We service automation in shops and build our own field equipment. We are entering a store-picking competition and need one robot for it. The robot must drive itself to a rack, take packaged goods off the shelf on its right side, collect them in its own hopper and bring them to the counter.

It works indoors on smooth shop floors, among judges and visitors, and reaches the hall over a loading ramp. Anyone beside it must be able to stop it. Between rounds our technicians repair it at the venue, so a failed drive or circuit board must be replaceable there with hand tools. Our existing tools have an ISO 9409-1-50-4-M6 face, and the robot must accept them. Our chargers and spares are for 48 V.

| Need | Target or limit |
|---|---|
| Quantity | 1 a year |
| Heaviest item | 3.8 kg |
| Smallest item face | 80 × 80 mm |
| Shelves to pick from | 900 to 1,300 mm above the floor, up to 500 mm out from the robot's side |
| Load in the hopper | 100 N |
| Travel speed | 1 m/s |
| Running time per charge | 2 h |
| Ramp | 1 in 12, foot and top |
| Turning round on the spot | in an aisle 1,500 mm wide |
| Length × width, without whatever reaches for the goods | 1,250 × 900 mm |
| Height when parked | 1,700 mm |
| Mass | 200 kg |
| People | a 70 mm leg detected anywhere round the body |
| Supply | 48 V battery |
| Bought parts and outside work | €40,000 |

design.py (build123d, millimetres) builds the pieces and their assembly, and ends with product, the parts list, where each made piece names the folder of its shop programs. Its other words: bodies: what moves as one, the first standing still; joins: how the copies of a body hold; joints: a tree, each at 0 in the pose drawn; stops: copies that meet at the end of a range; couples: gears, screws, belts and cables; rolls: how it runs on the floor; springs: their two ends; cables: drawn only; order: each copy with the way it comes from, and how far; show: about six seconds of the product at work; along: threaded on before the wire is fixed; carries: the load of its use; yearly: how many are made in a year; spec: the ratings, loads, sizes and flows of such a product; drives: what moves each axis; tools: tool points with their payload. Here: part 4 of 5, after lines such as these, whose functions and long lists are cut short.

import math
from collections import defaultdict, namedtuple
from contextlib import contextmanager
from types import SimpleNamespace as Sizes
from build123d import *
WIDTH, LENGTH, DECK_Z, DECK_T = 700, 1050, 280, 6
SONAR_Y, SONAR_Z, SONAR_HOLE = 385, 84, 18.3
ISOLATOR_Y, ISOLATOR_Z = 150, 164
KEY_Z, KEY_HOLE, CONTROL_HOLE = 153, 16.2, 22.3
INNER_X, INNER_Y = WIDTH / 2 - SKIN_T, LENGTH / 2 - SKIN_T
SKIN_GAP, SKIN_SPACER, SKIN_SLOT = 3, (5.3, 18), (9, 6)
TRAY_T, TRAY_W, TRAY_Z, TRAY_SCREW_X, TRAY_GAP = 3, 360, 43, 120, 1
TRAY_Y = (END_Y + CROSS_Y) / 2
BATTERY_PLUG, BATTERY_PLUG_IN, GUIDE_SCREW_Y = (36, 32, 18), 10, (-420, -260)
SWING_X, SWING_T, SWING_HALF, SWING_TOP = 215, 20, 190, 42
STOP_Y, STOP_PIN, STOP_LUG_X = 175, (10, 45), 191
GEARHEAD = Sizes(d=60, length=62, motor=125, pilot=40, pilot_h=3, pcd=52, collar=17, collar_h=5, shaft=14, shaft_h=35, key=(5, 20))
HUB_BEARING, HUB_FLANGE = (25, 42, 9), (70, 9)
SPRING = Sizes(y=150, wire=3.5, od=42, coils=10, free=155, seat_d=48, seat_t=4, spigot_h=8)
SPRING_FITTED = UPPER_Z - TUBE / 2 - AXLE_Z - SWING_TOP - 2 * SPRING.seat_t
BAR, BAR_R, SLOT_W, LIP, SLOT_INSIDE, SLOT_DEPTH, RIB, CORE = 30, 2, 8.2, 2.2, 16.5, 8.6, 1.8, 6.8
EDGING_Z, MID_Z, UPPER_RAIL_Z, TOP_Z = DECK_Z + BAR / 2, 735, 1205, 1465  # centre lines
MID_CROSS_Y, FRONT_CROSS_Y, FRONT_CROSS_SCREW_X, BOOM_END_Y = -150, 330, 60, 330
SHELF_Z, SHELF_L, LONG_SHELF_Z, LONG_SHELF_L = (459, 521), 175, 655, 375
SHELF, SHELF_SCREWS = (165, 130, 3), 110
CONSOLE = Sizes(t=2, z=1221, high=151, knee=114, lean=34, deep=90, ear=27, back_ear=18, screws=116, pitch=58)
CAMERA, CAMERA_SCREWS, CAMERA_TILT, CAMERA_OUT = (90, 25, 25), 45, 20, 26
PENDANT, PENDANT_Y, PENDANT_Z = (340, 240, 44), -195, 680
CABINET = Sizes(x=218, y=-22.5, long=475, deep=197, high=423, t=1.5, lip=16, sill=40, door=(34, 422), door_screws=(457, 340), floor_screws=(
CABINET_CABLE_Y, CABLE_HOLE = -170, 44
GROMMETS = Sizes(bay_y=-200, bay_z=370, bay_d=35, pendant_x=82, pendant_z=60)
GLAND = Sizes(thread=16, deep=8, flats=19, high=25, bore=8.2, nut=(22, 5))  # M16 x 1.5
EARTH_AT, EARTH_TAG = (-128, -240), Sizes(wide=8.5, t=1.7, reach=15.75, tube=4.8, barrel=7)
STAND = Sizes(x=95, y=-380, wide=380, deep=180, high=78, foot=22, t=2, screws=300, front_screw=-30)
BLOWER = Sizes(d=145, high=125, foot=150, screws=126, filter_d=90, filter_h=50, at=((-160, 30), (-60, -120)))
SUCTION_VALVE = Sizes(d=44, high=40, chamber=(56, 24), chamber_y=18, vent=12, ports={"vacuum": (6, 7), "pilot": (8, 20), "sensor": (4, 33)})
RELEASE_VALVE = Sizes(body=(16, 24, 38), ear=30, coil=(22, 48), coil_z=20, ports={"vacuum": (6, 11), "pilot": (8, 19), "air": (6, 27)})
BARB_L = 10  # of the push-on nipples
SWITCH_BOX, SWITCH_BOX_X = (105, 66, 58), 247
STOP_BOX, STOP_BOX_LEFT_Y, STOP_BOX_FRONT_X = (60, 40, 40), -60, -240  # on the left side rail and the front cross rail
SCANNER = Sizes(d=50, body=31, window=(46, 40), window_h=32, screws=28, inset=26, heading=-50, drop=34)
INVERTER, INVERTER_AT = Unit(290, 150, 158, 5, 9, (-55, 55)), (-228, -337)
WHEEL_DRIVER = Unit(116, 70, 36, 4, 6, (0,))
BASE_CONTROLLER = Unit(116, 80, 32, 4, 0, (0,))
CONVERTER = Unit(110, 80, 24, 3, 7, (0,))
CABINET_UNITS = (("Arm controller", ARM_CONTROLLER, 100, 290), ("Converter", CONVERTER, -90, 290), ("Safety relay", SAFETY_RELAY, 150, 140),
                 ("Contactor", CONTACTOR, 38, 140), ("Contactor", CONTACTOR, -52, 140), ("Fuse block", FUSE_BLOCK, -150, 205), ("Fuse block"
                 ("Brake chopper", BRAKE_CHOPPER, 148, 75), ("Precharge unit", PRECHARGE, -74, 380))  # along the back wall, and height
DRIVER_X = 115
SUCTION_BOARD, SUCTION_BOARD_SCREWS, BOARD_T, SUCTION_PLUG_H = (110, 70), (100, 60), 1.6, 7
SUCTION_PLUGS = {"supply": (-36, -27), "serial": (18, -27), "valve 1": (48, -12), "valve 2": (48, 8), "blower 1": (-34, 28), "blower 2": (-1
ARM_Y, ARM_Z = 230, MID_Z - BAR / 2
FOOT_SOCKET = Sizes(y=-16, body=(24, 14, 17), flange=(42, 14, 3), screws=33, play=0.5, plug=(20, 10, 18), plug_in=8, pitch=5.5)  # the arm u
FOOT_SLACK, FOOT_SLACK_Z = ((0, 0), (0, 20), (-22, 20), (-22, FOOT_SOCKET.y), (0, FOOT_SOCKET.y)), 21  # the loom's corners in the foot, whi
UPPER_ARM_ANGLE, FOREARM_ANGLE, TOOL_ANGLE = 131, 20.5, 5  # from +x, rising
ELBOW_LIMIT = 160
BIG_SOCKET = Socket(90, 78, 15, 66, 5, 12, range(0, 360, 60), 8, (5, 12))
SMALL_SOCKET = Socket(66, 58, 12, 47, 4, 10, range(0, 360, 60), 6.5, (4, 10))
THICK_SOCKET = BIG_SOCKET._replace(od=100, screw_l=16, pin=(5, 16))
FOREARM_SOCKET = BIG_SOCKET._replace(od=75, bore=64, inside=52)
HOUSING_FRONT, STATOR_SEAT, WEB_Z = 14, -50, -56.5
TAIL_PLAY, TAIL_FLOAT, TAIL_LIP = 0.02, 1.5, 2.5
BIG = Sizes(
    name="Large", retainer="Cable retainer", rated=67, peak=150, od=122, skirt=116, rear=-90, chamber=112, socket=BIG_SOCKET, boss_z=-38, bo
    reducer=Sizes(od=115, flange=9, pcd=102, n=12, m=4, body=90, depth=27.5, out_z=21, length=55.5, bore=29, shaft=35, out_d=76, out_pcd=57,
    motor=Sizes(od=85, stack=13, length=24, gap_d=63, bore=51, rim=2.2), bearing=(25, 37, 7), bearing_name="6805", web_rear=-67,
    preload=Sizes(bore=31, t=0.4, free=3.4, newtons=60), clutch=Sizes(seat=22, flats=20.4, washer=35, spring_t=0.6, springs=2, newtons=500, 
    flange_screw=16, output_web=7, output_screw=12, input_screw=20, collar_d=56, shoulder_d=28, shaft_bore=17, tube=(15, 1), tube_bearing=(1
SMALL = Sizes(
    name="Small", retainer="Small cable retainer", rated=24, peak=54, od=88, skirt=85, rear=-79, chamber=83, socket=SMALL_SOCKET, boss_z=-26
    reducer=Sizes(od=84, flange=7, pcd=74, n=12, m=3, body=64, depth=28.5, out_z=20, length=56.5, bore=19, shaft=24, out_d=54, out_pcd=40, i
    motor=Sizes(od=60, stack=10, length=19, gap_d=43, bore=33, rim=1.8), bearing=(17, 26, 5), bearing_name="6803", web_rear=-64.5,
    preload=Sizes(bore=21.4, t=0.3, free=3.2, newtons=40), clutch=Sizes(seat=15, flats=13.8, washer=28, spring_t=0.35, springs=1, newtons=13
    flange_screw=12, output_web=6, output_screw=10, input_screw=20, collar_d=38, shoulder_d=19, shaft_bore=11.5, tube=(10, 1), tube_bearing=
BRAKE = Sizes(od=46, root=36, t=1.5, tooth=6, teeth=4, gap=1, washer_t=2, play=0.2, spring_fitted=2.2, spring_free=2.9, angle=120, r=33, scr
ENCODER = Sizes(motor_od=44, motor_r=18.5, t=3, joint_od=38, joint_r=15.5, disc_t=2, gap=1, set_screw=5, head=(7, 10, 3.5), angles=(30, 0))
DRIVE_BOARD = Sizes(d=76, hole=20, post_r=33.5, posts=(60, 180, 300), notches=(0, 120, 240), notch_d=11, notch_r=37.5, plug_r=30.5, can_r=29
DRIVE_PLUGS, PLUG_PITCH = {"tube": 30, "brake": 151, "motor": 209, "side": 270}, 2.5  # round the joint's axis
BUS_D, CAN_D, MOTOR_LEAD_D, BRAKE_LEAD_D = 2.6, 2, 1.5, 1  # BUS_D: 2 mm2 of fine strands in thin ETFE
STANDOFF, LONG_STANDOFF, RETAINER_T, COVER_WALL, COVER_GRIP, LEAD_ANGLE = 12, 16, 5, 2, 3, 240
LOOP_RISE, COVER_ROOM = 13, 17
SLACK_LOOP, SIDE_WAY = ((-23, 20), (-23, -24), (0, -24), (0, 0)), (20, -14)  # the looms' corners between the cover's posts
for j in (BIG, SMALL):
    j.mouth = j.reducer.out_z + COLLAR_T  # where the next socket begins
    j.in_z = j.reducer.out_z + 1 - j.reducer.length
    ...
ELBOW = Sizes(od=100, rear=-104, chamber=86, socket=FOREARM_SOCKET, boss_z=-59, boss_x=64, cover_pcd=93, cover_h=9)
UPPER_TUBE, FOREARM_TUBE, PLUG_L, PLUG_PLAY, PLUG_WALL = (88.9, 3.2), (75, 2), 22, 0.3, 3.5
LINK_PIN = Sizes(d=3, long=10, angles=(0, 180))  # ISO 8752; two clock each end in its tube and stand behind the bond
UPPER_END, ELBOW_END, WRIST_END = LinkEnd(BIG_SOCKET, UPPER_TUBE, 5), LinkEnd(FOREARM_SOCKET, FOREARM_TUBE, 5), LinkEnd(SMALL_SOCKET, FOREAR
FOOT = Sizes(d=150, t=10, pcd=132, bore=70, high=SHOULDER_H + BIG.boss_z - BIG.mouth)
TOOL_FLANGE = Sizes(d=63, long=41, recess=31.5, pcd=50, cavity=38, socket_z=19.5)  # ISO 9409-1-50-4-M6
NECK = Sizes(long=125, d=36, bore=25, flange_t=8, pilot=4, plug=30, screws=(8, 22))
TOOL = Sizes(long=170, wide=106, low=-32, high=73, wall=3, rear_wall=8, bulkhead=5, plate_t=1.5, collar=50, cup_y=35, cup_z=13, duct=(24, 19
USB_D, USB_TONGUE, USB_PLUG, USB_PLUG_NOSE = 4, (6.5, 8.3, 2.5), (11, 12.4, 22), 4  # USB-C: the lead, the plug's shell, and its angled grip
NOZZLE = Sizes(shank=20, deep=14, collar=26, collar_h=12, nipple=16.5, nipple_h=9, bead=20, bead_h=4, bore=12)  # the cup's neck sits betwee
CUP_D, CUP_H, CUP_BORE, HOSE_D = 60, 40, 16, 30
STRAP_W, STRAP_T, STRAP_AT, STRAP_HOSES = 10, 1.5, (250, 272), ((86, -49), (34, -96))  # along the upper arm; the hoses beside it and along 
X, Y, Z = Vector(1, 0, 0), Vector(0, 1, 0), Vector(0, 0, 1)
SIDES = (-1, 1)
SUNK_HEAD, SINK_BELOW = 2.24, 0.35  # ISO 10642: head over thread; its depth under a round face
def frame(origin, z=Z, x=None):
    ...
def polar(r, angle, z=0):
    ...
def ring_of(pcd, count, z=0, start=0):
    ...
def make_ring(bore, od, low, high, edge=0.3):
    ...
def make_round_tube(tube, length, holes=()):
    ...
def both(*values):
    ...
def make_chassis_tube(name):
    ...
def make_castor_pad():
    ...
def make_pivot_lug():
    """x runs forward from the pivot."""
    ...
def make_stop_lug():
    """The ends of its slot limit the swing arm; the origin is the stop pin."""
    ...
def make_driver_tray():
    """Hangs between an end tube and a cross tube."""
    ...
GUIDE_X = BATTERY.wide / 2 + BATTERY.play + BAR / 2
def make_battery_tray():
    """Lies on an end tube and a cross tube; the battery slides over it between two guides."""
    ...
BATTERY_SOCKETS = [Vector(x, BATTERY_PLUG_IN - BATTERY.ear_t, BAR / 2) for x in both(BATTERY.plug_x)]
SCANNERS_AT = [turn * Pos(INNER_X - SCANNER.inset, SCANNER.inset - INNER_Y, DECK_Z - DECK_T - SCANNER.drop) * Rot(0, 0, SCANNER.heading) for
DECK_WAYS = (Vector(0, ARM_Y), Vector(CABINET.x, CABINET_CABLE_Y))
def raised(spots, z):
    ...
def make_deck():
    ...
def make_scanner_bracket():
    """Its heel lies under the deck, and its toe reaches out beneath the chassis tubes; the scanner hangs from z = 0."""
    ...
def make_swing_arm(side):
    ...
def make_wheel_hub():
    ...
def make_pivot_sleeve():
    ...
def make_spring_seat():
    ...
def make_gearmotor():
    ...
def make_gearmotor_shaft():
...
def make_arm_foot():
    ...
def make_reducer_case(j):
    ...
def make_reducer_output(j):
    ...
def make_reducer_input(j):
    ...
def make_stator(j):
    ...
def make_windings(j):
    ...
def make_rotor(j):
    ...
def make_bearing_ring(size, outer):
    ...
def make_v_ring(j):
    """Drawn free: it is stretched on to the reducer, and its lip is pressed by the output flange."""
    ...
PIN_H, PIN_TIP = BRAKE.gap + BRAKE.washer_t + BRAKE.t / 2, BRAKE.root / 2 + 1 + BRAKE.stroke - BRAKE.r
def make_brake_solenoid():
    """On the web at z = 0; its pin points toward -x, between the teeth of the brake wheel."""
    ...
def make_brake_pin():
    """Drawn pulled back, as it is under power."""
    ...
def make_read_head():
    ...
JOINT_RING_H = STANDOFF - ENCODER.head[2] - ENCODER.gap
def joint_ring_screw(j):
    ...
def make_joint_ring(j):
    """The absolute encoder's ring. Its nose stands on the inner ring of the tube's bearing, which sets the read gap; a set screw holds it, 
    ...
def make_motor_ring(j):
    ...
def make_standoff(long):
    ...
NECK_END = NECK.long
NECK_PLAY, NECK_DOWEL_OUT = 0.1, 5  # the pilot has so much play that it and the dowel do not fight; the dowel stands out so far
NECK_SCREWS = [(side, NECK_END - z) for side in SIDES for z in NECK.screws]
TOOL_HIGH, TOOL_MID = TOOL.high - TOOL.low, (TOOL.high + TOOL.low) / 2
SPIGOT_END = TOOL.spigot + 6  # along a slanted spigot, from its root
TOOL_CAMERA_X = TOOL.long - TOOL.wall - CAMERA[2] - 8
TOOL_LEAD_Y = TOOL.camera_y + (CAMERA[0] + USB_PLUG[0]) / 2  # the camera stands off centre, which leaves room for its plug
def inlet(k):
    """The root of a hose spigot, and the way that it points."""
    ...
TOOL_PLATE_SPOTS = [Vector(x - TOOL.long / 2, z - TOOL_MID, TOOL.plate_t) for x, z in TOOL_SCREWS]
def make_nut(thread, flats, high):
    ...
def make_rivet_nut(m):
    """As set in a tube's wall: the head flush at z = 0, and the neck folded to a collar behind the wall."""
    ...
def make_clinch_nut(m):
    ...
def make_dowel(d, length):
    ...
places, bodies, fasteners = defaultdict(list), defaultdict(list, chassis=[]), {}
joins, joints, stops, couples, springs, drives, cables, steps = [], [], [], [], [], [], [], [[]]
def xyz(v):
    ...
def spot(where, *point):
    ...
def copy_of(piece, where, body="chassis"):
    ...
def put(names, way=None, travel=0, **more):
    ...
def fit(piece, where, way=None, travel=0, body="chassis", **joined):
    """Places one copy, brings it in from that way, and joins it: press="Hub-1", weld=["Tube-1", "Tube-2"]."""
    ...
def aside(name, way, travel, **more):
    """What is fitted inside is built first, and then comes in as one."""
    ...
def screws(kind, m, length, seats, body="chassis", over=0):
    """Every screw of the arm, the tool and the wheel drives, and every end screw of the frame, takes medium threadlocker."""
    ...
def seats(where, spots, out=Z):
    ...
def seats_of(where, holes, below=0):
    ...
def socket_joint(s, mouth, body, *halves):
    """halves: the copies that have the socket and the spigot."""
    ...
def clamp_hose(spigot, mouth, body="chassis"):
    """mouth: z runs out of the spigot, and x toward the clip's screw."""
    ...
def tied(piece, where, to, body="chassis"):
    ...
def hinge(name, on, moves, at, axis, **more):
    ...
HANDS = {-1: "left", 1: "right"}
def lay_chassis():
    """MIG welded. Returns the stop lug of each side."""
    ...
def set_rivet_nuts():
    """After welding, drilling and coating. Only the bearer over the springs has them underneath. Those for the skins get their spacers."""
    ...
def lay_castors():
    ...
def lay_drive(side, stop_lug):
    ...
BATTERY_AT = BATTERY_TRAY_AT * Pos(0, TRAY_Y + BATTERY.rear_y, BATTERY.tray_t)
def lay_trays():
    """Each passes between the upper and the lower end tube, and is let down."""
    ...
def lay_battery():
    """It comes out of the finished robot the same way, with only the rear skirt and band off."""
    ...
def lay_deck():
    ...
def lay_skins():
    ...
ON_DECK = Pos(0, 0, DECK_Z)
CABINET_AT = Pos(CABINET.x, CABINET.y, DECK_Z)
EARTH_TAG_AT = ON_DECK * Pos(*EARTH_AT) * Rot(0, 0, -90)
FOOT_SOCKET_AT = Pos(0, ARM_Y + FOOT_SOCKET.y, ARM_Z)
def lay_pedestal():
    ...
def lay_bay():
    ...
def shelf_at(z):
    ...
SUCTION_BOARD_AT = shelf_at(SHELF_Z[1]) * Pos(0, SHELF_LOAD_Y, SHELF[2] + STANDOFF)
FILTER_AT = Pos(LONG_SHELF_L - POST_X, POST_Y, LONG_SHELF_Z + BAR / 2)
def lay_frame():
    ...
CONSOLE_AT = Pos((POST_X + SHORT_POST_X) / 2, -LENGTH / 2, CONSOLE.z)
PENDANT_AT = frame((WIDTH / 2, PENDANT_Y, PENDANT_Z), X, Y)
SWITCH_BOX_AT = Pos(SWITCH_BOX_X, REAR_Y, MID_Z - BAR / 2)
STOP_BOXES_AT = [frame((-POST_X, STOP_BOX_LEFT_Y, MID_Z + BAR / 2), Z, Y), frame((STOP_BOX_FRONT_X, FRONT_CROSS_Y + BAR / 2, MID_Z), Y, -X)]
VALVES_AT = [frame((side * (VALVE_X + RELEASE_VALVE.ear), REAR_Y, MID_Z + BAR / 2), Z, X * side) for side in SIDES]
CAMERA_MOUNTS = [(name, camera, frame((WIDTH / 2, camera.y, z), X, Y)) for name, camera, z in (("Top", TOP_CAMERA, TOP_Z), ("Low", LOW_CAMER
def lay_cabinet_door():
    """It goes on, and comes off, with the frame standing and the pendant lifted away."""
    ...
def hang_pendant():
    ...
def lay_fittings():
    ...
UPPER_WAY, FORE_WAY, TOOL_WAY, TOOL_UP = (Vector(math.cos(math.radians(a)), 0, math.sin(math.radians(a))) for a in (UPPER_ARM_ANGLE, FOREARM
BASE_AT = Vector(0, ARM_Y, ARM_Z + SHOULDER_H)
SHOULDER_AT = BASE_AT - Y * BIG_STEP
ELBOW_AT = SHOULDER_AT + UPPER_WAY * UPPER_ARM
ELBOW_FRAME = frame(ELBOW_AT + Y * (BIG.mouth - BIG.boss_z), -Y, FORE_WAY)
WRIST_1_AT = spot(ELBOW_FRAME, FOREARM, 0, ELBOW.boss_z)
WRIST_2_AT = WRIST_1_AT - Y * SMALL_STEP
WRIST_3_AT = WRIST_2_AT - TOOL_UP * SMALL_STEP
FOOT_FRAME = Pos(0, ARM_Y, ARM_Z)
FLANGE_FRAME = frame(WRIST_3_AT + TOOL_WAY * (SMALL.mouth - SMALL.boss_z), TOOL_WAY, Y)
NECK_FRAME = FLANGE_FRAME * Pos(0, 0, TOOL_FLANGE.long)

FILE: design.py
TOOL_FRAME = frame(spot(NECK_FRAME, 0, 0, NECK_END), TOOL_UP, TOOL_WAY)
H1, H2, H3, H4, H5, H6 = (frame(at - way * j.boss_z, way, side) for j, at, way, side in (
    (BIG, BASE_AT, -Z, -Y), (BIG, SHOULDER_AT, Y, UPPER_WAY), (BIG, ELBOW_AT, Y, -UPPER_WAY),
    (SMALL, WRIST_1_AT, -Y, -FORE_WAY), (SMALL, WRIST_2_AT, -TOOL_UP, Y), (SMALL, WRIST_3_AT, TOOL_WAY, TOOL_UP)))
ELBOW_BEND = UPPER_ARM_ANGLE - FOREARM_ANGLE
# A joint: its size, its housing with the body that this belongs to, the mouth of the socket on its output with that body, its parent body, axis and range
# The ranges are those of the joints themselves; in use the controller also keeps the arm off the frame and off itself, and the hoses from winding up
Axle = namedtuple("Axle", "name j housing body mouth output parent axis range")
AXLES = (Axle("base", BIG, H1, "shoulder", FOOT_FRAME * FOOT_MOUTH, "chassis", "chassis", Z, both(180)),
         Axle("shoulder", BIG, H2, "upper arm", H1 * side_socket(BIG), "shoulder", "shoulder", Y, both(360)),
         Axle("elbow", BIG, H3, "upper arm", ELBOW_FRAME * ELBOW_MOUTH, "forearm", "upper arm", Y, [limit - ELBOW_BEND for limit in both(ELBOW_LIMIT)]),
         Axle("wrist 1", SMALL, H4, "forearm", H5 * side_socket(SMALL), "wrist 1", "forearm", Y, both(360)),
         Axle("wrist 2", SMALL, H5, "wrist 1", H6 * side_socket(SMALL), "wrist 2", "wrist 1", TOOL_UP, both(360)),
         Axle("wrist 3", SMALL, H6, "wrist 2", FLANGE_FRAME, "tool", "wrist 2", TOOL_WAY, both(360)))


def lay_joint(axle, way):
    """Builds one joint aside, and brings it in from that way."""
    j, h, body, output, r = axle.j, axle.housing, axle.body, axle.output, axle.j.reducer
    o, rotor, front, size = axle.mouth * Pos(0, 0, -j.mouth), f"{axle.name} rotor", direction(axle.housing, Z), axle.j.name
    star, pin = f"{axle.name} brake wheel", f"{axle.name} brake pin"

    def behind(z, at=Vector(0, 0, 0), x=X):
        return h * frame(at + Z * z, -Z, x)

    with aside(f"{axle.name} joint", way, 30):
        housing = fit(f"{size} housing", h, body=body)
        fit(f"{size} preload washer", h * Pos(0, 0, j.tail_floor + TAIL_FLOAT / 2), front, 90, body, press=housing)
        stator = copy_of(f"{size} stator", h, body)
        put([stator, copy_of(f"{size} windings", h, body)], front, 80)
        with aside(f"{axle.name} reducer", front, 100):
            gear = [copy_of(f"{size} reducer case", h, body), copy_of(f"{size} reducer output", o, output), copy_of(f"{size} reducer input", h, rotor)]
            put(gear)
            shaft = fit(f"{size} rotor shaft", h, -front, 10, rotor)
            screws("Cap screw", 3, j.input_screw, seats_of(h, shaft_holes(j)), rotor)
            magnets = fit(f"{size} rotor", h, -front, 45, rotor, glue=shaft)
            outer, inner = (copy_of(f"{size} bearing {ring} ring", h * Pos(0, 0, j.bearing_z), b) for ring, b in (("outer", body), ("inner", rotor)))
            put([outer, inner], -front, 30)
        screws("Cap screw", r.m, j.flange_screw, seats(h, ring_of(r.pcd, r.n, r.flange, 180 / r.n)), body)
        fit(f"{size} V-ring", h, front, 12, body, press=gear[0])
        fit(f"{size} guard ring", h, front, 15, body, press=housing)
        with aside(f"{axle.name} output", front, 130):
            flange = fit(f"{size} output flange", o, body=output)
            tube = fit(f"{size} cable tube", o * Pos(0, 0, j.tube_end), -front, 15, output, glue=flange)
            fit(f"{size} loom bush", o * Pos(0, 0, r.out_z + j.output_web), front, 10, output, press=[flange, tube])
        screws("Cap screw", r.m, j.output_screw, seats(o, output_spots(j, r.out_z + j.output_web)), output)
        washer = fit(f"{size} brake washer", behind(j.clutch_z), -front, 30, rotor)
        wheel = fit(f"{size} brake wheel", behind(j.star_z, x=polar(1, BRAKE.angle + 180 / BRAKE.teeth)), -front, 30, star)
        fit(f"{size} brake washer", behind(j.star_z - BRAKE.t), -front, 30, rotor)
        for k in range(j.clutch.springs):
            fit(f"{size} brake spring", behind(j.ring_z + (BRAKE.spring_fitted + nested(j)) / 2 - k * j.clutch.spring_t), -front, 30, rotor)
        fit(f"{size} motor encoder ring", behind(j.ring_z), -front, 30, rotor)
        fit(f"{size} brake nut", behind(j.nut_z), -front, 30, rotor)
        solenoid = behind(j.web_rear, polar(BRAKE.r, BRAKE.angle), polar(1, BRAKE.angle))
        unit = [copy_of("Brake solenoid", solenoid, body), copy_of("Brake pin", solenoid, pin)]
        put(unit, -front, 30)
        screws("Cap screw", 3, 8, [behind(-1.5, p) for p in brake_spots(j.web_rear)], body)
        put([copy_of("Long standoff", behind(0, p), body) for p in post_spots(j.web_rear)], -front, 30)
        with aside(f"{axle.name} board", -front, 30):
            board = fit("Drive board", behind(j.board_z), body=body)
            heads = (("Motor read head", ENCODER.motor_r, j.board_z + ENCODER.head[2], 1), ("Joint read head", ENCODER.joint_r, j.board_z - BOARD_T, -1))
            for (name, at, z, side), angle in zip(heads, ENCODER.angles):
                fit(name, behind(z, polar(at, angle), polar(1, angle)), front * side, 10, body, solder=board)
        put([copy_of("Standoff", behind(-BOARD_T, p), body) for p in post_spots(j.board_z)], -front, 20)
        ring = behind(j.retainer_z + JOINT_RING_H)
        fit(f"{size} joint encoder ring", ring, -front, 20, output)
        with aside(f"{axle.name} retainer", -front, 10):
            spider = fit(j.retainer, behind(j.retainer_z), body=body)
            tail = [copy_of(f"{size} tube bearing {part} ring", behind(j.retainer_z), b) for part, b in (("outer", body), ("inner", output))]
            put(tail, -front, 10)
        fit(f"{size} loom bush", behind(j.tube_end), -front, 10, output, press=tube)
        screws("Set screw", 3, ENCODER.set_screw, seats(ring, [joint_ring_screw(j)], X), output)
    joins.extend([[inner, shaft, "press"], [stator, housing, "glue"], [tail[0], spider, "press"]])
    hinge(axle.name, axle.parent, output if axle.parent == body else body, h.position, axle.axis, range=axle.range)
    hinge(rotor, body, rotor, h.position, axle.axis)
    hinge(f"{axle.name} clutch", rotor, star, spot(h, 0, 0, j.star_z), axle.axis, holds_by=[washer, wheel])
    joints.append({"name": pin, "type": "slide", "on": body, "moves": pin, "at": xyz(spot(solenoid, 0, 0, PIN_H)), "axis": xyz(direction(solenoid, -X)), "range": [0, BRAKE.stroke], "holds_by": unit})
    couples.append({"follows": rotor, "drive": axle.name, "ratio": -100 if axle.parent == body else 100, "between": [gear[2], gear[1]], "unit": True})
    drives.append({"joint": axle.name, "by": [stator, magnets], "rated": j.rated, "peak": j.peak, "speed": 180, "brake": True})
    return Sizes(housing=housing, flange=flange)


def lay_covers():
    """They go on last, when the looms have been threaded and plugged in."""
    for axle in AXLES:
        j, h = axle.j, axle.housing
        fit(f"{j.name} cover", h * frame(Z * j.rear, -Z, X), direction(h, -Z), 30, axle.body)
        screws("Cap screw", 3, 14, [h * frame(p, -Z, X) for p in post_spots(j.retainer_z - RETAINER_T - COVER_GRIP)], axle.body, COVER_ROOM)
    back = ELBOW_FRAME * frame((0, 0, ELBOW.rear), -Z, X)
    fit("Elbow cover", back, Y, 10, "forearm")
    screws("Cap screw", 3, 8, seats(back, ring_of(ELBOW.cover_pcd, 3, COVER_GRIP, 60)), "forearm")


def lay_link(name, body, way, first, last):
    """A tube with an end bonded into each mouth, and pinned before the bond sets. first, last: the end's piece, its sizes and its socket."""
    tube, plugs = fit(name, first[2] * frame((0, 0, -first[1].cone), -Z, X), body=body), []
    for (piece, end, mouth), side in zip((first, last), SIDES):
        plugs.append(fit(piece, mouth, way * side, 30, body, glue=tube))
        for seat in seats_of(mouth, pin_holes(end.tube[0], -end.cone - PLUG_L / 2, 0)):
            fit("Link pin", seat, direction(seat, Z), LINK_PIN.long + 1, body, press=[tube, plugs[-1]])
    return tube, *plugs


def lay_arm_base():
    foot = fit("Arm foot", FOOT_FRAME, Z, 20)
    screws("Cap screw", 8, 20, seats(FOOT_FRAME, raised(FOOT_SPOTS, FOOT.t)))
    base = lay_joint(AXLES[0], Z)
    socket_joint(BIG_SOCKET, AXLES[0].mouth, "chassis", foot, base.flange)
    return base


STRAPS_AT = [frame(SHOULDER_AT + UPPER_WAY * along, -UPPER_WAY, UPPER_WAY.cross(Y)) for along in STRAP_AT]


def lay_arm(j1):
    _, shoulder, elbow, wrist_1, wrist_2, wrist_3 = AXLES
    j2 = lay_joint(shoulder, -Y)
    socket_joint(BIG_SOCKET, shoulder.mouth, "shoulder", j1.housing, j2.flange)
    with aside("upper arm", UPPER_WAY, 30):
        tube, low, high = lay_link("Upper arm tube", "upper arm", UPPER_WAY, *(("Upper arm end", UPPER_END, h * side_socket(BIG)) for h in (H2, H3)))
    socket_joint(BIG_SOCKET, H2 * side_socket(BIG), "upper arm", j2.housing, low)
    j3 = lay_joint(elbow, UPPER_WAY)
    socket_joint(BIG_SOCKET, H3 * side_socket(BIG), "upper arm", j3.housing, high)
    tee = fit("Elbow", ELBOW_FRAME, Y, 30, "forearm")
    socket_joint(THICK_SOCKET, elbow.mouth, "forearm", tee, j3.flange)
    with aside("forearm", FORE_WAY, 30):
        _, near, far = lay_link("Forearm tube", "forearm", FORE_WAY, ("Forearm elbow end", ELBOW_END, ELBOW_FRAME * side_socket(ELBOW)), ("Forearm wrist end", WRIST_END, H4 * side_socket(SMALL)))
        j4 = lay_joint(wrist_1, FORE_WAY)
        socket_joint(SMALL_SOCKET, H4 * side_socket(SMALL), "forearm", j4.housing, far)
        j5 = lay_joint(wrist_2, -Y)
        socket_joint(SMALL_SOCKET, wrist_1.mouth, "wrist 1", j5.housing, j4.flange)
        j6 = lay_joint(wrist_3, -TOOL_UP)
        socket_joint(SMALL_SOCKET, wrist_2.mouth, "wrist 2", j6.housing, j5.flange)
        flange = fit("Tool flange", FLANGE_FRAME, TOOL_WAY, 20, "tool")
        socket_joint(SMALL_SOCKET, FLANGE_FRAME, "tool", flange, j6.flange)
        fit("Tool plug", FLANGE_FRAME * frame(TOOL_PLUG, X), Y, 15, "tool")
    socket_joint(FOREARM_SOCKET, ELBOW_FRAME * side_socket(ELBOW), "forearm", tee, near)
    lay_covers()
    for where in STRAPS_AT:
        tied("Hose strap", where, tube, "upper arm")


TOOL_CAMERA_AT = TOOL_FRAME * frame((TOOL_CAMERA_X, TOOL.camera_y, TOOL.camera_z), X, -Y)


def lay_tool():
    with aside("tool neck", TOOL_WAY, 15):
        neck = fit("Tool neck", NECK_FRAME, body="tool")
        fit("Tool dowel", NECK_FRAME * Pos(TOOL_DOWEL - Z * NECK_DOWEL_OUT), -TOOL_WAY, 15, "tool", press=neck)
    screws("Cap screw", 6, 16, seats(NECK_FRAME, ring_of(TOOL_FLANGE.pcd, 4, NECK.flange_t, 45)), "tool")
    with aside("suction tool", TOOL_WAY, NECK.plug + 5):
        body = fit("Tool body", TOOL_FRAME, body="tool")
        fit("USB plug", TOOL_CAMERA_AT * Pos(CAMERA_SOCKET), Y, 20, "tool", press=fit("Depth camera", TOOL_CAMERA_AT, Y, 110, "tool"))
        screws("Cap screw", 3, 8, seats(TOOL_CAMERA_AT, [(x, 0, -TOOL.bulkhead) for x in both(CAMERA_SCREWS / 2)], -Z), "tool")
        for side in SIDES:
            plate, mouth = TOOL_FRAME * frame((TOOL.long / 2, side * TOOL.wide / 2, TOOL_MID), Y * side, X), TOOL_FRAME * frame((TOOL.long, side * TOOL.cup_y, TOOL.cup_z), X)
            fit("Tool plate", plate, Y * side, 10, "tool")
            put([copy_of("Tapping screw", seat, "tool") for seat in seats(plate, TOOL_PLATE_SPOTS)], Y * side, 11)
            fit("Suction cup", mouth * Pos(0, 0, NOZZLE.collar_h), TOOL_WAY, 15, "tool", press=fit("Nozzle", mouth, TOOL_WAY, 15, "tool", glue=body))
        for k, side in enumerate(SIDES):
            root, way = inlet(k)
            clamp_hose(body, TOOL_FRAME * frame(root + way * SPIGOT_END, way, way.cross(Y) * side), "tool")
    screws("Countersunk screw", 5, 12, [NECK_FRAME * frame((0, side * (TOOL.collar / 2 - SINK_BELOW), z), Y * side) for side, z in NECK_SCREWS], "tool")


stop_lugs = lay_chassis()
set_rivet_nuts()
lay_castors()
for hand_side in SIDES:
    lay_drive(hand_side, stop_lugs[hand_side])
lay_trays()
lay_deck()
lay_pedestal()
base_joint = lay_arm_base()
lay_bay()
lay_frame()
lay_fittings()
lay_arm(base_joint)
lay_tool()
lay_cabinet_door()
hang_pendant()
lay_battery()
lay_skins()


# ======== Cables and hoses. Their plugs, and the ties that hold them under the deck, in the bay and on each joint's retainer, are left out

BLACK_LEAD, RED_LEAD, GREY_LEAD, WHITE_LEAD, BLUE_LEAD = "black rubber", "#a3201c rubber", "#77787a rubber", "#e8e8e4 rubber", "#2a34a8 rubber"
EARTH_LEAD = "#8fae2a rubber"
WHITE_HOSE, BLUE_HOSE = "#e8e8e4 plastic hose", "#2a34a8 plastic hose"
BEND = 3.2  # least radius over diameter


def on(body, where, *points):
    return [(body, spot(where, *p)) for p in points]


def course(points):
    """Points lie on the chassis unless a body is named. Gives each with its body, and the ways between them."""
    points = [p if isinstance(tuple(p)[0], str) else ("chassis", Vector(p)) for p in points]
    return points, [(b - a).normalized() for (_, a), (_, b) in zip(points, points[1:])]


def cable(d, finish, *points, hangs=False):
    """A laid cable has its corners rounded; one that hangs runs through its points."""
    points, ways = course(points)
    through = [(*points[0], ways[0])]
    for (body, p), a, b in zip(points[1:], ways, ways[1:]):
        back = BEND * d * math.tan(math.radians(a.get_angle(b)) / 2)
        through += [(body, p, (a + b).normalized())] if hangs or back < 0.5 else [(body, p - a * back, a), (body, p + b * back, b)]
    through.append((*points[-1], ways[-1]))
    kept = [p for p, before in zip(through, [None, *through]) if not before or (p[1] - before[1]).length > 0.3]
    cables.append({"d": d, "finish": finish, "through": [[body, xyz(p), xyz(way)] for body, p, way in kept]})


def loom(first, *points, last):
    """The arm's 48 V, its return and the CAN pair, which lie side by side with no jacket. At the ends each goes straight to its own contact of first and last."""
    points, ways = course(points)
    start = Plane((0, 0, 0), z_dir=ways[0])
    for k, (d, finish, place) in enumerate(((BUS_D, RED_LEAD, (-BUS_D / 2, 0)), (BUS_D, BLACK_LEAD, (BUS_D / 2, 0)), (CAN_D, GREY_LEAD, (0, CAN_D)))):
        beside, laid = start.from_local_coords(place), []
        for (body, p), a, b in zip(points, ways[:1] + ways, ways + ways[-1:]):
            corner = beside - a * (beside.dot(a + b) / a.dot(a + b))
            beside = corner - b * corner.dot(b)
            laid.append((body, p + corner))
        for end, corner, contact in ((0, 1, first[k]), (-1, -2, last[k])):
            shift = contact - laid[end][1]
            laid[end], laid[corner] = [(body, p + shift) for body, p in (laid[end], laid[corner])]
        cable(d, finish, *laid)


def coil(start, towards, up, radius, drift, turns=1):
    """The points of a slack loop after its start: it sets off along up, curls towards its middle, and drifts so far in all."""
    count = round(8 * turns)
    return [Vector(start) + (towards * (1 - math.cos(k * math.pi / 4)) + up * math.sin(k * math.pi / 4)) * radius + drift * (k / count) for k in range(1, count + 1)]


def terminal(where, unit, along, out=24):
    """A point of a boxed unit's terminal shelf, and one straight out from it."""
    return [spot(where, along, 8 - unit.wide / 2 - reach, unit.high - 4) for reach in (0, out)]


def plug(axle, name, z, along=0, r=DRIVE_BOARD.plug_r):
    """A contact of a drive board's socket, and the corner over it at z."""
    angle = DRIVE_PLUGS[name]
    at = polar(r, angle) + polar(along, angle + 90)
    return on(axle.body, axle.housing, at + Z * (axle.j.board_z - BOARD_T - DRIVE_BOARD.socket_h), at + Z * z)


def port(axle, name):
    """A drive board's contacts for one loom: 48 V, return and CAN."""
    b = DRIVE_BOARD
    return [plug(axle, name, 0, along, r)[0][1] for along, r in ((b.bullets / 2, b.bullet_r), (-b.bullets / 2, b.bullet_r), (0, b.can_r))]


def through_tube(axle):
    """From the board in a slack loop under the cover, and along the joint's axis to the output flange. Loop and tube give the loose cores 300 mm to twist in."""
    j = axle.j
    return (plug(axle, "tube", j.loop_z, r=DRIVE_BOARD.can_r) + on(axle.body, axle.housing, *[(*p, j.loop_z) for p in SLACK_LOOP])
            + on(axle.output, axle.housing, (0, 0, j.reducer.out_z + j.output_web + BUS_D)))


def through_channel(axle):
    """From the board down the housing's channel to the axis of its side socket."""
    j, r = axle.j, axle.j.bus_way[0]
    return plug(axle, "side", j.loop_z, r=DRIVE_BOARD.can_r) + on(axle.body, axle.housing, (*SIDE_WAY, j.loop_z), (r, 0, j.loop_z), (r, 0, j.boss_z - 2 * BUS_D))


def foot_contacts(z):
    return [spot(FOOT_SOCKET_AT, k * FOOT_SOCKET.pitch, 0, z) for k in (-1, 1, 0)]


def wire_arm():
    base, shoulder, elbow, wrist_1, wrist_2, wrist_3 = AXLES
    feed = foot_contacts(FOOT_SOCKET.plug[2] - FOOT_SOCKET.plug_in)
    loom(port(base, "tube"), *through_tube(base)[:-1], *[spot(FOOT_FRAME, *p, FOOT_SLACK_Z) for p in FOOT_SLACK], feed[2], last=feed)
    for first, second in ((shoulder, base), (wrist_1, wrist_2), (wrist_2, wrist_3)):
        loom(port(first, "tube"), *through_tube(first), *through_channel(second)[::-1], last=port(second, "side"))
    loom(port(shoulder, "side"), *through_channel(shoulder), *through_channel(elbow)[::-1], last=port(elbow, "side"))
    loom(port(elbow, "tube"), *through_tube(elbow), *on("forearm", ELBOW_FRAME, (0, 0, ELBOW.boss_z)), *through_channel(wrist_1)[::-1], last=port(wrist_1, "side"))
    cable(CAN_D, GREY_LEAD, *through_tube(wrist_3), *on("tool", FLANGE_FRAME, Z * TOOL_PLUG.Z, TOOL_PLUG - X * TOOL_PLUG_DEEP))
    for axle in AXLES:
        j, m = axle.j, axle.j.motor
        top, notch = j.board_z - BOARD_T - DRIVE_BOARD.plug_h, DRIVE_BOARD.notch_r - 1.5
        windings = (m.od / 2 - m.rim - 1.3, STATOR_SEAT - (m.length - m.stack) / 2)
        for k, finish in enumerate((RED_LEAD, WHITE_LEAD, BLUE_LEAD, GREY_LEAD)):  # the three phases, and the thermistor's pair
            z, along = top - (BEND + k) * MOTOR_LEAD_D, polar((k - 1.5) * MOTOR_LEAD_D, LEAD_ANGLE + 90)
            cable(MOTOR_LEAD_D, finish, *on(axle.body, axle.housing, *[polar(r, LEAD_ANGLE, h) + along for r, h in (windings, (notch, j.board_z + 3), (notch, z))]),
                  *plug(axle, "motor", z, (1.5 - k) * PLUG_PITCH)[::-1])
        for k, finish in zip(SIDES, (RED_LEAD, BLACK_LEAD)):
            z = top - (BEND + 1 - k) * BRAKE_LEAD_D
            cable(BRAKE_LEAD_D, finish, *on(axle.body, axle.housing, *[polar(notch, BRAKE.angle + 2 * k, h) for h in (j.web_rear - BRAKE.coil[2], z)]), *plug(axle, "brake", z, -k)[::-1])


def hang_hoses():
    """Both suction hoses and the tool camera's lead make a slack turn in the bay, which base and shoulder draw on; then they pass the straps and arch over the elbow, and the hoses sag under the wrist."""
    arches = (((-362, 45, 1115), (-385, 45, 1228), (-356, 45, 1305), (-275, 45, 1332)), ((-265, -7, 1105), (-287, -7, 1213), (-255, -3, 1294), (-183, 4, 1325)))
    sags = (((-182, 45, 1315), (-90, 45, 1240), (-43, 45, 1148), (-6, 45, 1083), (48, 45, 1062), (107, 45, 1090), (161, 50, 1152)),
            ((-70, 10, 1270), (12, 10, 1152), (72, 12, 1088), (140, 30, 1068), (200, 58, 1100)))
    slack = ((105, -85), (110, 70))  # the turn's radius, and its drift along x
    rises = (((-228, 32, 655), (-178, 38, 738), (-150, 44, 815), (-175, 45, 888)), ((-10, -92, 690), (-60, -45, 795), (-118, -6, 905)))
    for k, (valve, loop) in enumerate(zip(SUCTION_VALVES_AT, STRAP_HOSES)):
        (root, way), spigot_end = inlet(k), spot(valve, 0, 0, SUCTION_VALVE.high + TOOL.spigot)
        cable(HOSE_D, WHITE_HOSE, spigot_end, spigot_end + Z * 20, *coil(spigot_end + Z * 20, Y, Z, slack[k][0], X * slack[k][1]), *rises[k],
              *on("upper arm", STRAPS_AT[0], (*loop, 25), (*loop, 0), (*loop, -25), (*loop, -50)), *on("upper arm", Location(), *arches[k]), *on("forearm", Location(), *sags[k]),
              *on("tool", TOOL_FRAME, *[root + way * (SPIGOT_END + out) for out in (30, 0)]), hangs=True)
    between, turn = (Vector(*STRAP_HOSES[0]) + Vector(*STRAP_HOSES[1])) / 2, (-105, -60, 665)
    cable(USB_D, BLACK_LEAD, (-70, -430, 463), (-70, -460, 463), (-70, -485, 520), (-65, -478, 630), (-60, -400, 660), (-100, -200, 665), turn, *coil(turn, -Z, Y, 70, X * -20),
          (-125, 0, 700), (-128, 12, 840), *on("upper arm", STRAPS_AT[0], *[between + Z * z for z in (25, 0, -25, -50)]), *on("upper arm", Location(), (-297, 4, 1060), (-341, 2, 1180), (-297, 14, 1270)),
          *on("forearm", Location(), (-190, 40, 1282), (-70, 46, 1280), (60, 48, 1285), (130, 56, 1283), (185, 100, 1275), (220, 142, 1264)),
          *on("tool", TOOL_FRAME, *[(x, TOOL_LEAD_Y, TOOL.camera_z) for x in (-50, -15, 15, TOOL_CAMERA_X - 30, TOOL_CAMERA_X + CAMERA[2] / 2 + USB_PLUG_NOSE - USB_PLUG[2])]), hangs=True)


def in_cabinet(name, along, out=24, number=0):
    unit, y, z = [entry[1:] for entry in CABINET_UNITS if entry[0] == name][number]
    return terminal(CABINET_AT * cabinet_unit(y, z), unit, along, out)


def under_deck(ends, x, y, z):
    """From a terminal in the cabinet down through the deck's hole, x and y off its middle, to that height."""
    at = DECK_WAYS[1] + Vector(x, y)
    return [*ends, (at.X, at.Y, ends[1].Z), (at.X, at.Y, z)]


def into_bay(ends, y, z, x):
    """From a terminal in the cabinet out through its grommet, y and z off its middle, as far as x."""
    y, z = GROMMETS.bay_y + y, DECK_Z + GROMMETS.bay_z + z
    return [*ends, (CABINET.x + 30, y, ends[1].Z), (CABINET.x + 30, y, z), (x, y, z)]


SAFETY_TERMINALS = {name: 4.4 * k - 33 for k, name in enumerate((
    "24 V", "coil 1", "coil 2", "mirror 1", "mirror 2", "precharge", "scanner 1", "scanner 2", "encoder 1", "encoder 2", "arm", "key", "reset", "stop", "mode", "pendant"))}


def safety(name):
    return "Safety relay", SAFETY_TERMINALS[name]

def wire_cabinet():
    jumpers = ((6, RED_LEAD, ("Fuse block", 30), ("Contactor", -14, 1)), (6, RED_LEAD, ("Contactor", 14, 1), ("Contactor", -16)),
               (5, BLACK_LEAD, ("Fuse block", 22), ("Converter", 30)), (4, BLACK_LEAD, ("Converter", 10), ("Arm controller", -60)), (4, BLACK_LEAD, ("Converter", 20), safety("24 V")),
               (3, RED_LEAD, safety("coil 1"), ("Contactor", -3, 1)), (3, RED_LEAD, safety("coil 2"), ("Contactor", 19)), (3, GREY_LEAD, safety("arm"), ("Arm controller", -20)),
               (6, RED_LEAD, ("Contactor", 8), ("Fuse block", 18, 1)), (6, BLACK_LEAD, ("Fuse block", 30, 1), ("Brake chopper", -28)),
               (3, GREY_LEAD, ("Arm controller", -40), ("Brake chopper", 28)),  # the CAN pair, which joins the arm's loom on those terminals
               (3, RED_LEAD, ("Arm controller", 20), safety("pendant")),  # both channels of the pendant's stop button, and its enabling switch
               (3, GREY_LEAD, ("Contactor", 3, 1), safety("mirror 1")), (3, GREY_LEAD, ("Contactor", 15), safety("mirror 2")),
               (4, BLACK_LEAD, ("Contactor", -9), ("Precharge unit", -20)), (4, BLACK_LEAD, ("Precharge unit", -10), ("Contactor", 1)), (3, GREY_LEAD, safety("precharge"), ("Precharge unit", 20)))
    for k, (d, finish, *units) in enumerate(jumpers):
        a, b = (in_cabinet(name, along, BEND * d + 1, *number) for name, along, *number in units)
        cable(d, finish, *a, (245 + 4 * k, a[1].Y, a[1].Z), (245 + 4 * k, b[1].Y, b[1].Z), *b[::-1])
    main, drives_return = in_cabinet("Fuse block", -13)[0], in_cabinet("Fuse block", 0, 40, 1)  # the negative bars of both fuse blocks
    cable(6, BLACK_LEAD, main, (main.X, main.Y, drives_return[1].Z), *drives_return[::-1])
    socket = foot_contacts(-FOOT_SOCKET.body[2])
    loom([in_cabinet("Brake chopper", along)[0] for along in (-4, 4, 0)], *under_deck(in_cabinet("Brake chopper", 0, 22), -10, 10, 228), (0, 100, 228), (0, ARM_Y, 228), (0, ARM_Y, ARM_Z - 130),
         socket[2] - Z * 40, socket[2], last=socket)
    gland, spare = spot(CABINET_AT, *PENDANT_GLAND), Vector(215, -442, DECK_Z + 8)  # two metres of the pendant's cable lie loose under the computer's stand
    turns = [p for k in range(3) for p in raised([spare - X * 110, *coil(spare - X * 220, Y, -X, 62, Vector(), 0.5)[1::2], spare + Vector(-110, 124), *coil(spare + Y * 124, -Y, X, 62, Vector(), 0.5)[1::2]], 9 * k)]
    cable(8, BLACK_LEAD, spot(PENDANT_AT, -90, -PENDANT[1] / 2, 22), (372, -286, 520), (372, -298, 450), (362, -335, 385), (335, -400, 340), (280, -440, 305), spare, *turns[:-2],
          (190, -335, 320), (245, -365, 332), (282, -355, 338), gland - Y * 55, gland - Y * GLAND.high, gland + Y * 10, gland + Y * 30, (298, -100, 350), (298, 50, 395), (270, 112, 440),
          (240, 130, 452), (204, 130, 452), (182, 130, 462), *in_cabinet("Arm controller", 52.5, 10)[::-1], hangs=True)


def wire_vehicle():
    controller, block, high, lane = Pos(0, TRAY_Y, TRAY_Z + TRAY_T) * Rot(0, 0, 90), INNER_X - 40, ISOLATOR_Z + 2, GUIDE_X + BAR / 2 + 4
    charging, mains = (spot(BATTERY_AT, *p) - Y * BATTERY_PLUG[1] for p in BATTERY_SOCKETS)
    key = Vector(0, SKIRT_KEY.deep - 5 - LENGTH / 2, KEY_Z)
    for k, finish in enumerate((RED_LEAD, BLACK_LEAD)):  # battery, isolator, fuse block
        start, x, y = mains + X * 7 * SIDES[k], lane + 15 - 7 * k, mains.Y - 27 + 7 * k
        cable(6, finish, start, (start.X, y, start.Z), (x, y, high), (x, 108 + 8 * k, 200), (258, 108 + 8 * k, 200),  # clear of the right swing arm when its wheel is up
              (282, 141 + 8 * k, high), (block, 141 + 8 * k, high))
        cable(6, finish, *under_deck(in_cabinet("Fuse block", -30 + 10 * k, 140), 4 + 8 * k, -10, 222), (block + 8 + 8 * k, -100, 222), (block + 8 + 8 * k, ISOLATOR_Y, 222),
              (block + 8 + 8 * k, ISOLATOR_Y, ISOLATOR_Z + POWER_BLOCK[1] / 2))
    start = charging - X * 7
    cable(6, BLACK_LEAD, start, start - Y * 22, (-lane - 8, start.Y - 22, high), (-lane - 8, -ISOLATOR_Y, high), (-block, -ISOLATOR_Y, high))
    start = charging + X * 7
    cable(3, RED_LEAD, start, (start.X, key.Y, KEY_Z + 4), key + Vector(-6.5, 0, 4))  # the battery's tap, which feeds the brake release key
    for side in SIDES:
        socket = side * (SWING_X - GEARHEAD.length - GEARHEAD.motor + 30)
        cable(3, RED_LEAD, key + Vector(6.5 * side, 0, -4), (side * lane, key.Y, KEY_Z - 4), (side * lane, -175, KEY_Z - 4), (socket, -110, KEY_Z - 4),
              *on(f"{HANDS[side]} swing arm", Location(), (socket, -60, 134), (socket, -13, 134)))
        driver = Pos(side * DRIVER_X, TRAY_Y, TRAY_Z + TRAY_T) * Rot(0, 0, 90)
        motor, supply = (terminal(driver, WHEEL_DRIVER, along) for along in (-30, 0))
        cable(6, BLACK_LEAD, *motor, motor[1] + Z * 72, (motor[1].X, 170, 150), *on(f"{HANDS[side]} swing arm", Location(), (socket, 70, 134), (socket, 13, 134)))
        cable(6, RED_LEAD, *under_deck(in_cabinet("Fuse block", -20 + 6 * side, 26 + 4 * side, 1), 6 * side + 4, 6, 210), (supply[1].X, -60, 210), (supply[1].X, 190, 166),
              supply[1] + Z * 88, *supply[::-1])
        link, bus = terminal(driver, WHEEL_DRIVER, 30, 20), terminal(controller, BASE_CONTROLLER, 34 + 4 * side, 20)
        cable(3, GREY_LEAD, *link, link[1] + Z * 34, bus[1] + Z * 38, *bus[::-1])
        speed = terminal(driver, WHEEL_DRIVER, 15, 14)
        cable(3, GREY_LEAD, *under_deck(in_cabinet(*safety(f"encoder {1 + (side > 0)}"), 34 + 2 * side), 1 + 14 * side, 2 * side - 4, 190), (speed[1].X, -60, 190), (speed[1].X, 190, 158),
              speed[1] + Z * 80, *speed[::-1])

    def to_controller(k, *points, d=3, finish=GREY_LEAD):
        ends = terminal(controller, BASE_CONTROLLER, -38 + 7 * k, 14 + 3 * k)
        cable(d, finish, *points, (ends[1].X, ends[1].Y, 142), *ends[::-1])

    for k, side in enumerate(SIDES):
        tail, beside = side * (WIDTH / 2 - SONAR.deep), side * (TRAY_W / 2 + 7)
        to_controller(k, (tail, SONAR_Y, SONAR_Z), (tail - side * 12, SONAR_Y, SONAR_Z), (tail - side * 12, 275, SONAR_Z), (beside, 275, SONAR_Z), (beside, 275, 142))
        to_controller(2 + k, (tail, -SONAR_Y, SONAR_Z), (tail - side * 12, -SONAR_Y, SONAR_Z), (tail - side * 12, -275, SONAR_Z), (beside, -275, SONAR_Z), (beside, -150, SONAR_Z),
                      (beside, -150, 152), (20 * side, -100, 152), (20 * side, 260, 142))
        data, outputs = ([spot(SCANNERS_AT[k], -SCANNER.d / 2 - out, 0, z) for out in (0, 20)] for z in (-6, -22))
        to_controller(4 + k, *data, (-side * 170, data[1].Y, 234), *([(170, -185, 234), (36, -185, 234)] if side < 0 else [(-36, 350, 234)]), (-side * 36, 190, 234), (-side * 36, 190, 158),
                      (-side * 36, 260, 142), finish=BLUE_LEAD)
        cable(4, GREY_LEAD, *under_deck(in_cabinet(*safety(f"scanner {k + 1}"), 22 - 4 * side), 3 * side - 4, 4 * side - 5, 218), *[(-lane, -120, 218)] * (side > 0),
              (-side * lane, outputs[1].Y, 218), *outputs[::-1])
    to_controller(6, key + Vector(6.5, 0, 4), *[(*p, KEY_Z + 4) for p in ((lane + 20, key.Y), (lane + 20, -190), (-10, -120))], (-10, 260, 142))
    to_controller(7, *under_deck(in_cabinet("Arm controller", -50, 32), -14, 0, 200), (10, -60, 200), (10, 190, 160), (10, 260, 142))
    tail = LENGTH / 2 - SKIRT_KEY.deep
    to_controller(8, (0, tail, KEY_Z), (0, tail - 40, KEY_Z))
    bay = into_bay([DECK_WAYS[1] + Vector(2, 14, z) for z in (190, 600)], 0, 0, 105)
    to_controller(9, *switch_port(3), (switch_port(3)[1].X, -400, 691), (105, -290, 668), *bay[::-1], (25, -40, 190), (25, 190, 165), (25, 260, 142), d=5, finish=BLUE_LEAD)


def switch_port(k):
    return [spot(SWITCH_BOX_AT, 18 * (k - 2), SWITCH_BOX[1] - BAR / 2 + out, -SWITCH_BOX[2] / 2) for out in (-10, 20)]


COIL_END = -RELEASE_VALVE.ear - RELEASE_VALVE.body[0] / 2 - RELEASE_VALVE.coil[1]


def from_release_valve(k, port):
    """Off its nipple, and round to the front under the hopper."""
    tip, z = RELEASE_VALVE.body[0] / 2 - RELEASE_VALVE.ear + BARB_L, RELEASE_VALVE.ports[port][1]
    return [spot(VALVES_AT[k], tip + out, ahead * SIDES[k], z - drop) for out, ahead, drop in ((0, 0, 0), (6, 0, 0), (30, 24, 3), (24, 56, 20))]


def to_suction_valve(k, port):
    return [spot(SUCTION_VALVES_AT[k], 0, -SUCTION_VALVE.d / 2 - BARB_L - out, SUCTION_VALVE.ports[port][1] + rise) for out, rise in ((42, 8), (12, 0), (0, 0))]


def wire_bay():
    def on_board(name, rise=25):
        return [spot(SUCTION_BOARD_AT, *SUCTION_PLUGS[name], BOARD_T + SUCTION_PLUG_H + up) for up in (0, rise)]

    inverter, converter = ON_DECK * Pos(*INVERTER_AT) * Rot(0, 0, 90), shelf_at(SHELF_Z[0]) * Pos(0, SHELF_LOAD_Y, SHELF[2])
    cards, supply = STAND.y - 50, STAND.y - 72  # the faces that the computer's plugs are on
    ports = [switch_port(k) for k in range(5)]
    feed = terminal(inverter, INVERTER, 85, 40)
    cable(8, BLACK_LEAD, *into_bay(in_cabinet("Fuse block", 0, 30), -7, -5, 80), (feed[1].X, -230, 645), *feed[::-1])
    earth, tag = terminal(inverter, INVERTER, 40, 33), spot(EARTH_TAG_AT, EARTH_TAG.reach, 0, EARTH_TAG.tube / 2)
    cable(4, EARTH_LEAD, *earth, (tag.X, earth[1].Y, tag.Z), tag)
    low = terminal(converter, CONVERTER, 30, 18)
    cable(4, BLACK_LEAD, *into_bay(in_cabinet("Fuse block", -7, 45), -8, 5, 70), (-125, -380, 655), (-125, -380, 490), (-147, -395, 497), (-147, low[1].Y, 497), *low[::-1])
    for k, (x, y) in enumerate(BLOWER.at):
        motor, valve, side = DECK_Z + 35, VALVES_AT[k], SIDES[k]
        cable(5, BLACK_LEAD, *into_bay(in_cabinet("Fuse block", 8 + 6 * k, 60 + 12 * k), 8, -6 + 7 * k, 60 + 20 * k), (60 + 20 * k, y, 560), (60 + 20 * k, y, motor), (x + 55, y, motor))
        cable(3, BLACK_LEAD, *on_board(f"blower {k + 1}", 20), (-290 + 8 * k, -380, 580), (-290 + 8 * k, y, 500), (-290 + 8 * k, y, motor), (x - 55, y, motor))
        cable(4, BLUE_HOSE, *on_board(f"pressure {k + 1}", 35), (-285 + 25 * k, -480, 625), (-300 + 22 * k, -450, 675), (-285 + 20 * k, -370, 660), (-265 + 60 * k, -250, 600),
              (x - 35, y - 95, 535), *to_suction_valve(k, "sensor"), hangs=True)
        for name, beside in (("pilot", Vector()), ("vacuum", Vector(14, 6, -14))):
            cable(RELEASE_VALVE.ports[name][0], BLUE_HOSE, *from_release_valve(k, name), *[Vector(p) + beside for p in ((side * 125 - 15, -425, 715), (x / 2 - 40, -290, 690), (x - 10, y - 125, 575))],
                  *to_suction_valve(k, name), hangs=True)
        bowl = spot(FILTER_AT, *FILTER_NIPPLES[k]) + Y * BARB_L
        cable(6, WHITE_HOSE, *from_release_valve(k, "air"), (side * 105 + 25, -440, 750), bowl + Vector(0, 50, 60), bowl + Vector(0, 48, 14), bowl + Y * 18, bowl, hangs=True)
        cable(3, BLACK_LEAD, *on_board(f"valve {k + 1}", 30), (-150, -480, 610 + 10 * k), (-60 + 20 * k, -540, 590), (-25 + 30 * k, -545, 650), (side * 12, -566, 720), (side * 18, -562, 762),
              *[spot(valve, COIL_END - out, 0, RELEASE_VALVE.coil_z) for out in (22, 0)], hangs=True)
    low = terminal(converter, CONVERTER, -30, 16)
    cable(4, WHITE_LEAD, *low, (-275, -491, 497), (-302, -489, 499), (-318, -470, 510), (-316, -470, 570), (-290, -480, 600), *on_board("supply")[::-1], hangs=True)
    cable(4, WHITE_LEAD, *on_board("serial"), (-205, -505, 585), (-225, -535, 550), (-262, -538, 535), (-283, -535, 570), (-240, -500, 615), (-150, -490, 605), (-110, -488, 560),
          (-75, -480, 480), (-55, cards - 22, 463), (-55, cards, 463), hangs=True)
    cable(6, WHITE_LEAD, *terminal(inverter, INVERTER, 0, 18), (-122, -343, 465), (-135, -350, 530), (-190, -400, 660), (-245, -490, 695), (-275, -538, 672), (-303, -540, 595), (-282, -540, 505),
          (-200, -535, 407), (-136, -520, 383), (-80, -495, 395), (60, -485, 420), (150, -485, 500), (160, supply - 18, 530), (160, supply, 535), hangs=True)  # 230 V
    cable(6, WHITE_LEAD, *ports[0], (190, -455, 670), (165, -490, 655), (96, -510, 587), (8, -505, 516), (-45, -495, 495), (-68, -485, 450), (-65, cards - 22, 422), (-65, cards, 420), hangs=True)
    cable(5, BLUE_LEAD, *into_bay(in_cabinet("Arm controller", -66, 45), 1, 8, 95), (95, -280, 660), (ports[1][1].X, -400, 691), *ports[1][::-1])
    cable(5, BLUE_LEAD, *ports[2], (215, -448, 660), (160, -490, 640), (133, -505, 581), (92, -505, 477), (79, -510, 333), (30, -512, 292), (-12, -510, 313), (-55, -495, 371),
          (-40, cards - 30, 415), (-40, cards, 420), hangs=True)
    cable(3, BLACK_LEAD, *ports[4], (295, -470, 650), (288, -490, 583), (215, -495, 526), (133, -495, 520), (88, -495, 566), (70, -490, 615), (-30, -485, 600), (-130, -486, 520),
          (-170, -487, 497), *terminal(converter, CONVERTER, 15, 14)[::-1], hangs=True)  # the switch's 24 V
    for k, (_, camera, where) in enumerate(CAMERA_MOUNTS):
        end, out = (spot(where * camera_pad(camera), *(CAMERA_SOCKET - X * reach)) for reach in (0, 20))
        beside = [(354, 290, TOP_Z - 22), (354, -170, TOP_Z - 22), (358, -280, 1397), (356, -410, 1345), (354, -420, 720), (380, -440, 560)] if k == 0 else [(335, 257, 680), (335, 220, 712), (335, -430, 712), (335, -445, 620)]
        cable(4, BLACK_LEAD, end, out, *beside, (335, -480, 500 - 15 * k), (165 - 15 * k, -480, 463), (165 - 15 * k, cards, 463))
    for k, (name, p, way_out) in enumerate(zip(("key", "reset", "stop", "mode"), CONTROL_SPOTS, ((2, -7), (7.5, 7.5), (-4.5, 11.5), (-12.5, 1.5)))):
        block, behind = (spot(CONSOLE_AT, *(p - CONSOLE_OUT * (CONSOLE.t + 40 + out))) for out in (0, 16))
        bay = into_bay(in_cabinet(*safety(name), 42 + 4 * k), *way_out, 100)
        z, across, up = bay[-1][2], 4 * k - 280, 4 * k - 488
        left = [(-230, -330, 700), (-257, -410, 804), (-287, -410, 844), (-308, -410, 952), (-338, -410, 1010), (-338, -410, 1160), (-305, up, UPPER_RAIL_Z)]  # up the left second post
        cable(3, BLACK_LEAD, *bay, (100, across, z), *(left if name == "key" else [(314, across, z), (314, up, z), (314, up, UPPER_RAIL_Z)]),
              (behind.X, up, UPPER_RAIL_Z), (behind.X, behind.Y, UPPER_RAIL_Z), behind, block)

    def at_stop_box(k, along):
        return [spot(STOP_BOXES_AT[k], along, -STOP_BOX[1] / 2 - out, 15) for out in (0, 15)]

    entry, onward, front = at_stop_box(0, -10), at_stop_box(0, 10), at_stop_box(1, 0)
    cable(3, RED_LEAD, *into_bay(in_cabinet("Arm controller", 35, 30), -3, -12, 112), (112, MID_CROSS_Y, 638), (112, MID_CROSS_Y, 708), (entry[1].X, MID_CROSS_Y, 708),
          (entry[1].X, entry[1].Y, 708), *entry[::-1])
    cable(3, RED_LEAD, *onward, (onward[1].X, onward[1].Y, front[1].Z), (onward[1].X, front[1].Y, front[1].Z), *front[::-1])


wire_arm()
hang_hoses()
wire_cabinet()
wire_vehicle()
wire_bay()


def copies(piece, shape):
    return [where * shape for where in places[piece]]


if __name__ == "__main__":
    assembly = Compound(children=[
        *copies("Lower side tube", make_chassis_tube("Lower side tube")),  # Lower side tube
        *copies("Lower end tube", make_chassis_tube("Lower end tube")),  # Lower end tube
        *copies("Cross tube", make_chassis_tube("Cross tube")),  # Cross tube
        *copies("Upright", make_chassis_tube("Upright")),  # Upright
        *copies("Upper side tube", make_chassis_tube("Upper side tube")),  # Upper side tube
        *copies("Upper end tube", make_chassis_tube("Upper end tube")),  # Upper end tube
        *copies("Deck bearer", make_chassis_tube("Deck bearer")),  # Deck bearer
        *copies("Castor pad", make_castor_pad()),  # Castor pad
        *copies("Pivot lug", make_pivot_lug()),  # Pivot lug
        *copies("Stop lug", make_stop_lug()),  # Stop lug
        *copies("Rivet nut M5", make_rivet_nut(5)),  # Rivet nut M5
        *copies("Rivet nut M6", make_rivet_nut(6)),  # Rivet nut M6
        *copies("Skin spacer", make_ring(*SKIN_SPACER, 0, SKIN_GAP, 0.2)),  # Skin spacer
        *copies("Castor plate", make_castor_plate()),  # Castor plate
        *copies("Castor fork", make_castor_fork()),  # Castor fork
        *copies("Castor wheel", make_castor_wheel()),  # Castor wheel
        *copies("Castor nut", make_nut(8, 13, 8)),  # Castor nut
        *copies("Spring seat", make_spring_seat()),  # Spring seat
        *copies("Left swing arm", make_swing_arm(-1)),  # Left swing arm
        *copies("Pivot bush", make_bush()),  # Pivot bush
        *copies("Pivot sleeve", make_pivot_sleeve()),  # Pivot sleeve
        *copies("Wheel bearing outer ring", make_bearing_ring(HUB_BEARING, True)),  # Wheel bearing outer ring
        *copies("Wheel bearing inner ring", make_bearing_ring(HUB_BEARING, False)),  # Wheel bearing inner ring
        *copies("Gearmotor", make_gearmotor()),  # Gearmotor
        *copies("Gearmotor shaft", make_gearmotor_shaft()),  # Gearmotor shaft
        *copies("Key", make_key()),  # Key
        *copies("Wheel hub", make_wheel_hub()),  # Wheel hub
        *copies("Hub washer", make_ring(5.3, 20, 0, 2, 0.2)),  # Hub washer
        *copies("Tyre", make_tyre()),  # Tyre
        *copies("Wheel centre", make_wheel_centre()),  # Wheel centre
        *copies("Wheel spring", make_round_tube((SPRING.od, SPRING.wire), SPRING_FITTED)),  # Wheel spring
        *copies("Pivot nut", make_nut(10, 16, 10)),  # Pivot nut
        *copies("Stop pin", make_dowel(*STOP_PIN)),  # Stop pin
        *copies("Right swing arm", make_swing_arm(1)),  # Right swing arm
        *copies("Battery guide", make_bar("Battery guide")),  # Battery guide
        *copies("Battery tray", make_battery_tray()),  # Battery tray
        *copies("Driver tray", make_driver_tray()),  # Driver tray
        *copies("Clinch nut M4", make_clinch_nut(4)),  # Clinch nut M4
        *copies("Wheel driver", make_unit(WHEEL_DRIVER)),  # Wheel driver
        *copies("Base controller", make_unit(BASE_CONTROLLER)),  # Base controller
        *copies("Deck", make_deck()),  # Deck
        *copies("Deck grommet", make_grommet(CABLE_HOLE, DECK_T)),  # Deck grommet
        *copies("Scanner bracket", make_scanner_bracket()),  # Scanner bracket
        *copies("Laser scanner", make_scanner()),  # Laser scanner
        *copies("Column", make_column()),  # Column
        *copies("Pedestal foot", make_pedestal_foot()),  # Pedestal foot
        *copies("Pedestal top", make_pedestal_top()),  # Pedestal top
        *copies("Foot dowel", make_dowel(8, 20)),  # Foot dowel
        *copies("Foot socket", make_foot_socket()),  # Foot socket
        *copies("Foot plug", make_foot_plug()),  # Foot plug
        *copies("Arm foot", make_arm_foot()),  # Arm foot
        *copies("Large housing", make_housing(BIG)),  # Large housing
        *copies("Large preload washer", make_preload_washer(BIG)),  # Large preload washer
        *copies("Large bearing outer ring", make_bearing_ring(BIG.bearing, True)),  # Large bearing outer ring
        *copies("Large bearing inner ring", make_bearing_ring(BIG.bearing, False)),  # Large bearing inner ring
        *copies("Large stator", make_stator(BIG)),  # Large stator
        *copies("Large windings", make_windings(BIG)),  # Large windings
        *copies("Large reducer case", make_reducer_case(BIG)),  # Large reducer case
        *copies("Large reducer output", make_reducer_output(BIG)),  # Large reducer output
        *copies("Large reducer input", make_reducer_input(BIG)),  # Large reducer input
        *copies("Large rotor shaft", make_rotor_shaft(BIG)),  # Large rotor shaft
        *copies("Large rotor", make_rotor(BIG)),  # Large rotor
        *copies("Large V-ring", make_v_ring(BIG)),  # Large V-ring
        *copies("Large guard ring", make_guard_ring(BIG)),  # Large guard ring
        *copies("Large output flange", make_output_flange(BIG)),  # Large output flange
        *copies("Large cable tube", make_cable_tube(BIG)),  # Large cable tube
        *copies("Large loom bush", make_loom_bush(BIG)),  # Large loom bush
        *copies("Large brake washer", make_brake_washer(BIG)),  # Large brake washer
        *copies("Large brake wheel", make_brake_wheel(BIG)),  # Large brake wheel
        *copies("Large brake spring", make_brake_spring(BIG)),  # Large brake spring
        *copies("Large motor encoder ring", make_motor_ring(BIG)),  # Large motor encoder ring
        *copies("Large brake nut", make_brake_nut(BIG)),  # Large brake nut
        *copies("Brake solenoid", make_brake_solenoid()),  # Brake solenoid
        *copies("Brake pin", make_brake_pin()),  # Brake pin
        *copies("Long standoff", make_standoff(LONG_STANDOFF)),  # Long standoff
        *copies("Standoff", make_standoff(STANDOFF)),  # Standoff
        *copies("Drive board", make_drive_board()),  # Drive board
        *copies("Motor read head", make_read_head()),  # Motor read head
        *copies("Joint read head", make_read_head()),  # Joint read head
        *copies("Large joint encoder ring", make_joint_ring(BIG)),  # Large joint encoder ring
        *copies("Cable retainer", make_retainer(BIG)),  # Cable retainer
        *copies("Large tube bearing outer ring", make_bearing_ring(BIG.tube_bearing, True)),  # Large tube bearing outer ring
        *copies("Large tube bearing inner ring", make_bearing_ring(BIG.tube_bearing, False)),  # Large tube bearing inner ring
        *copies("Large cover", make_joint_cover(BIG)),  # Large cover
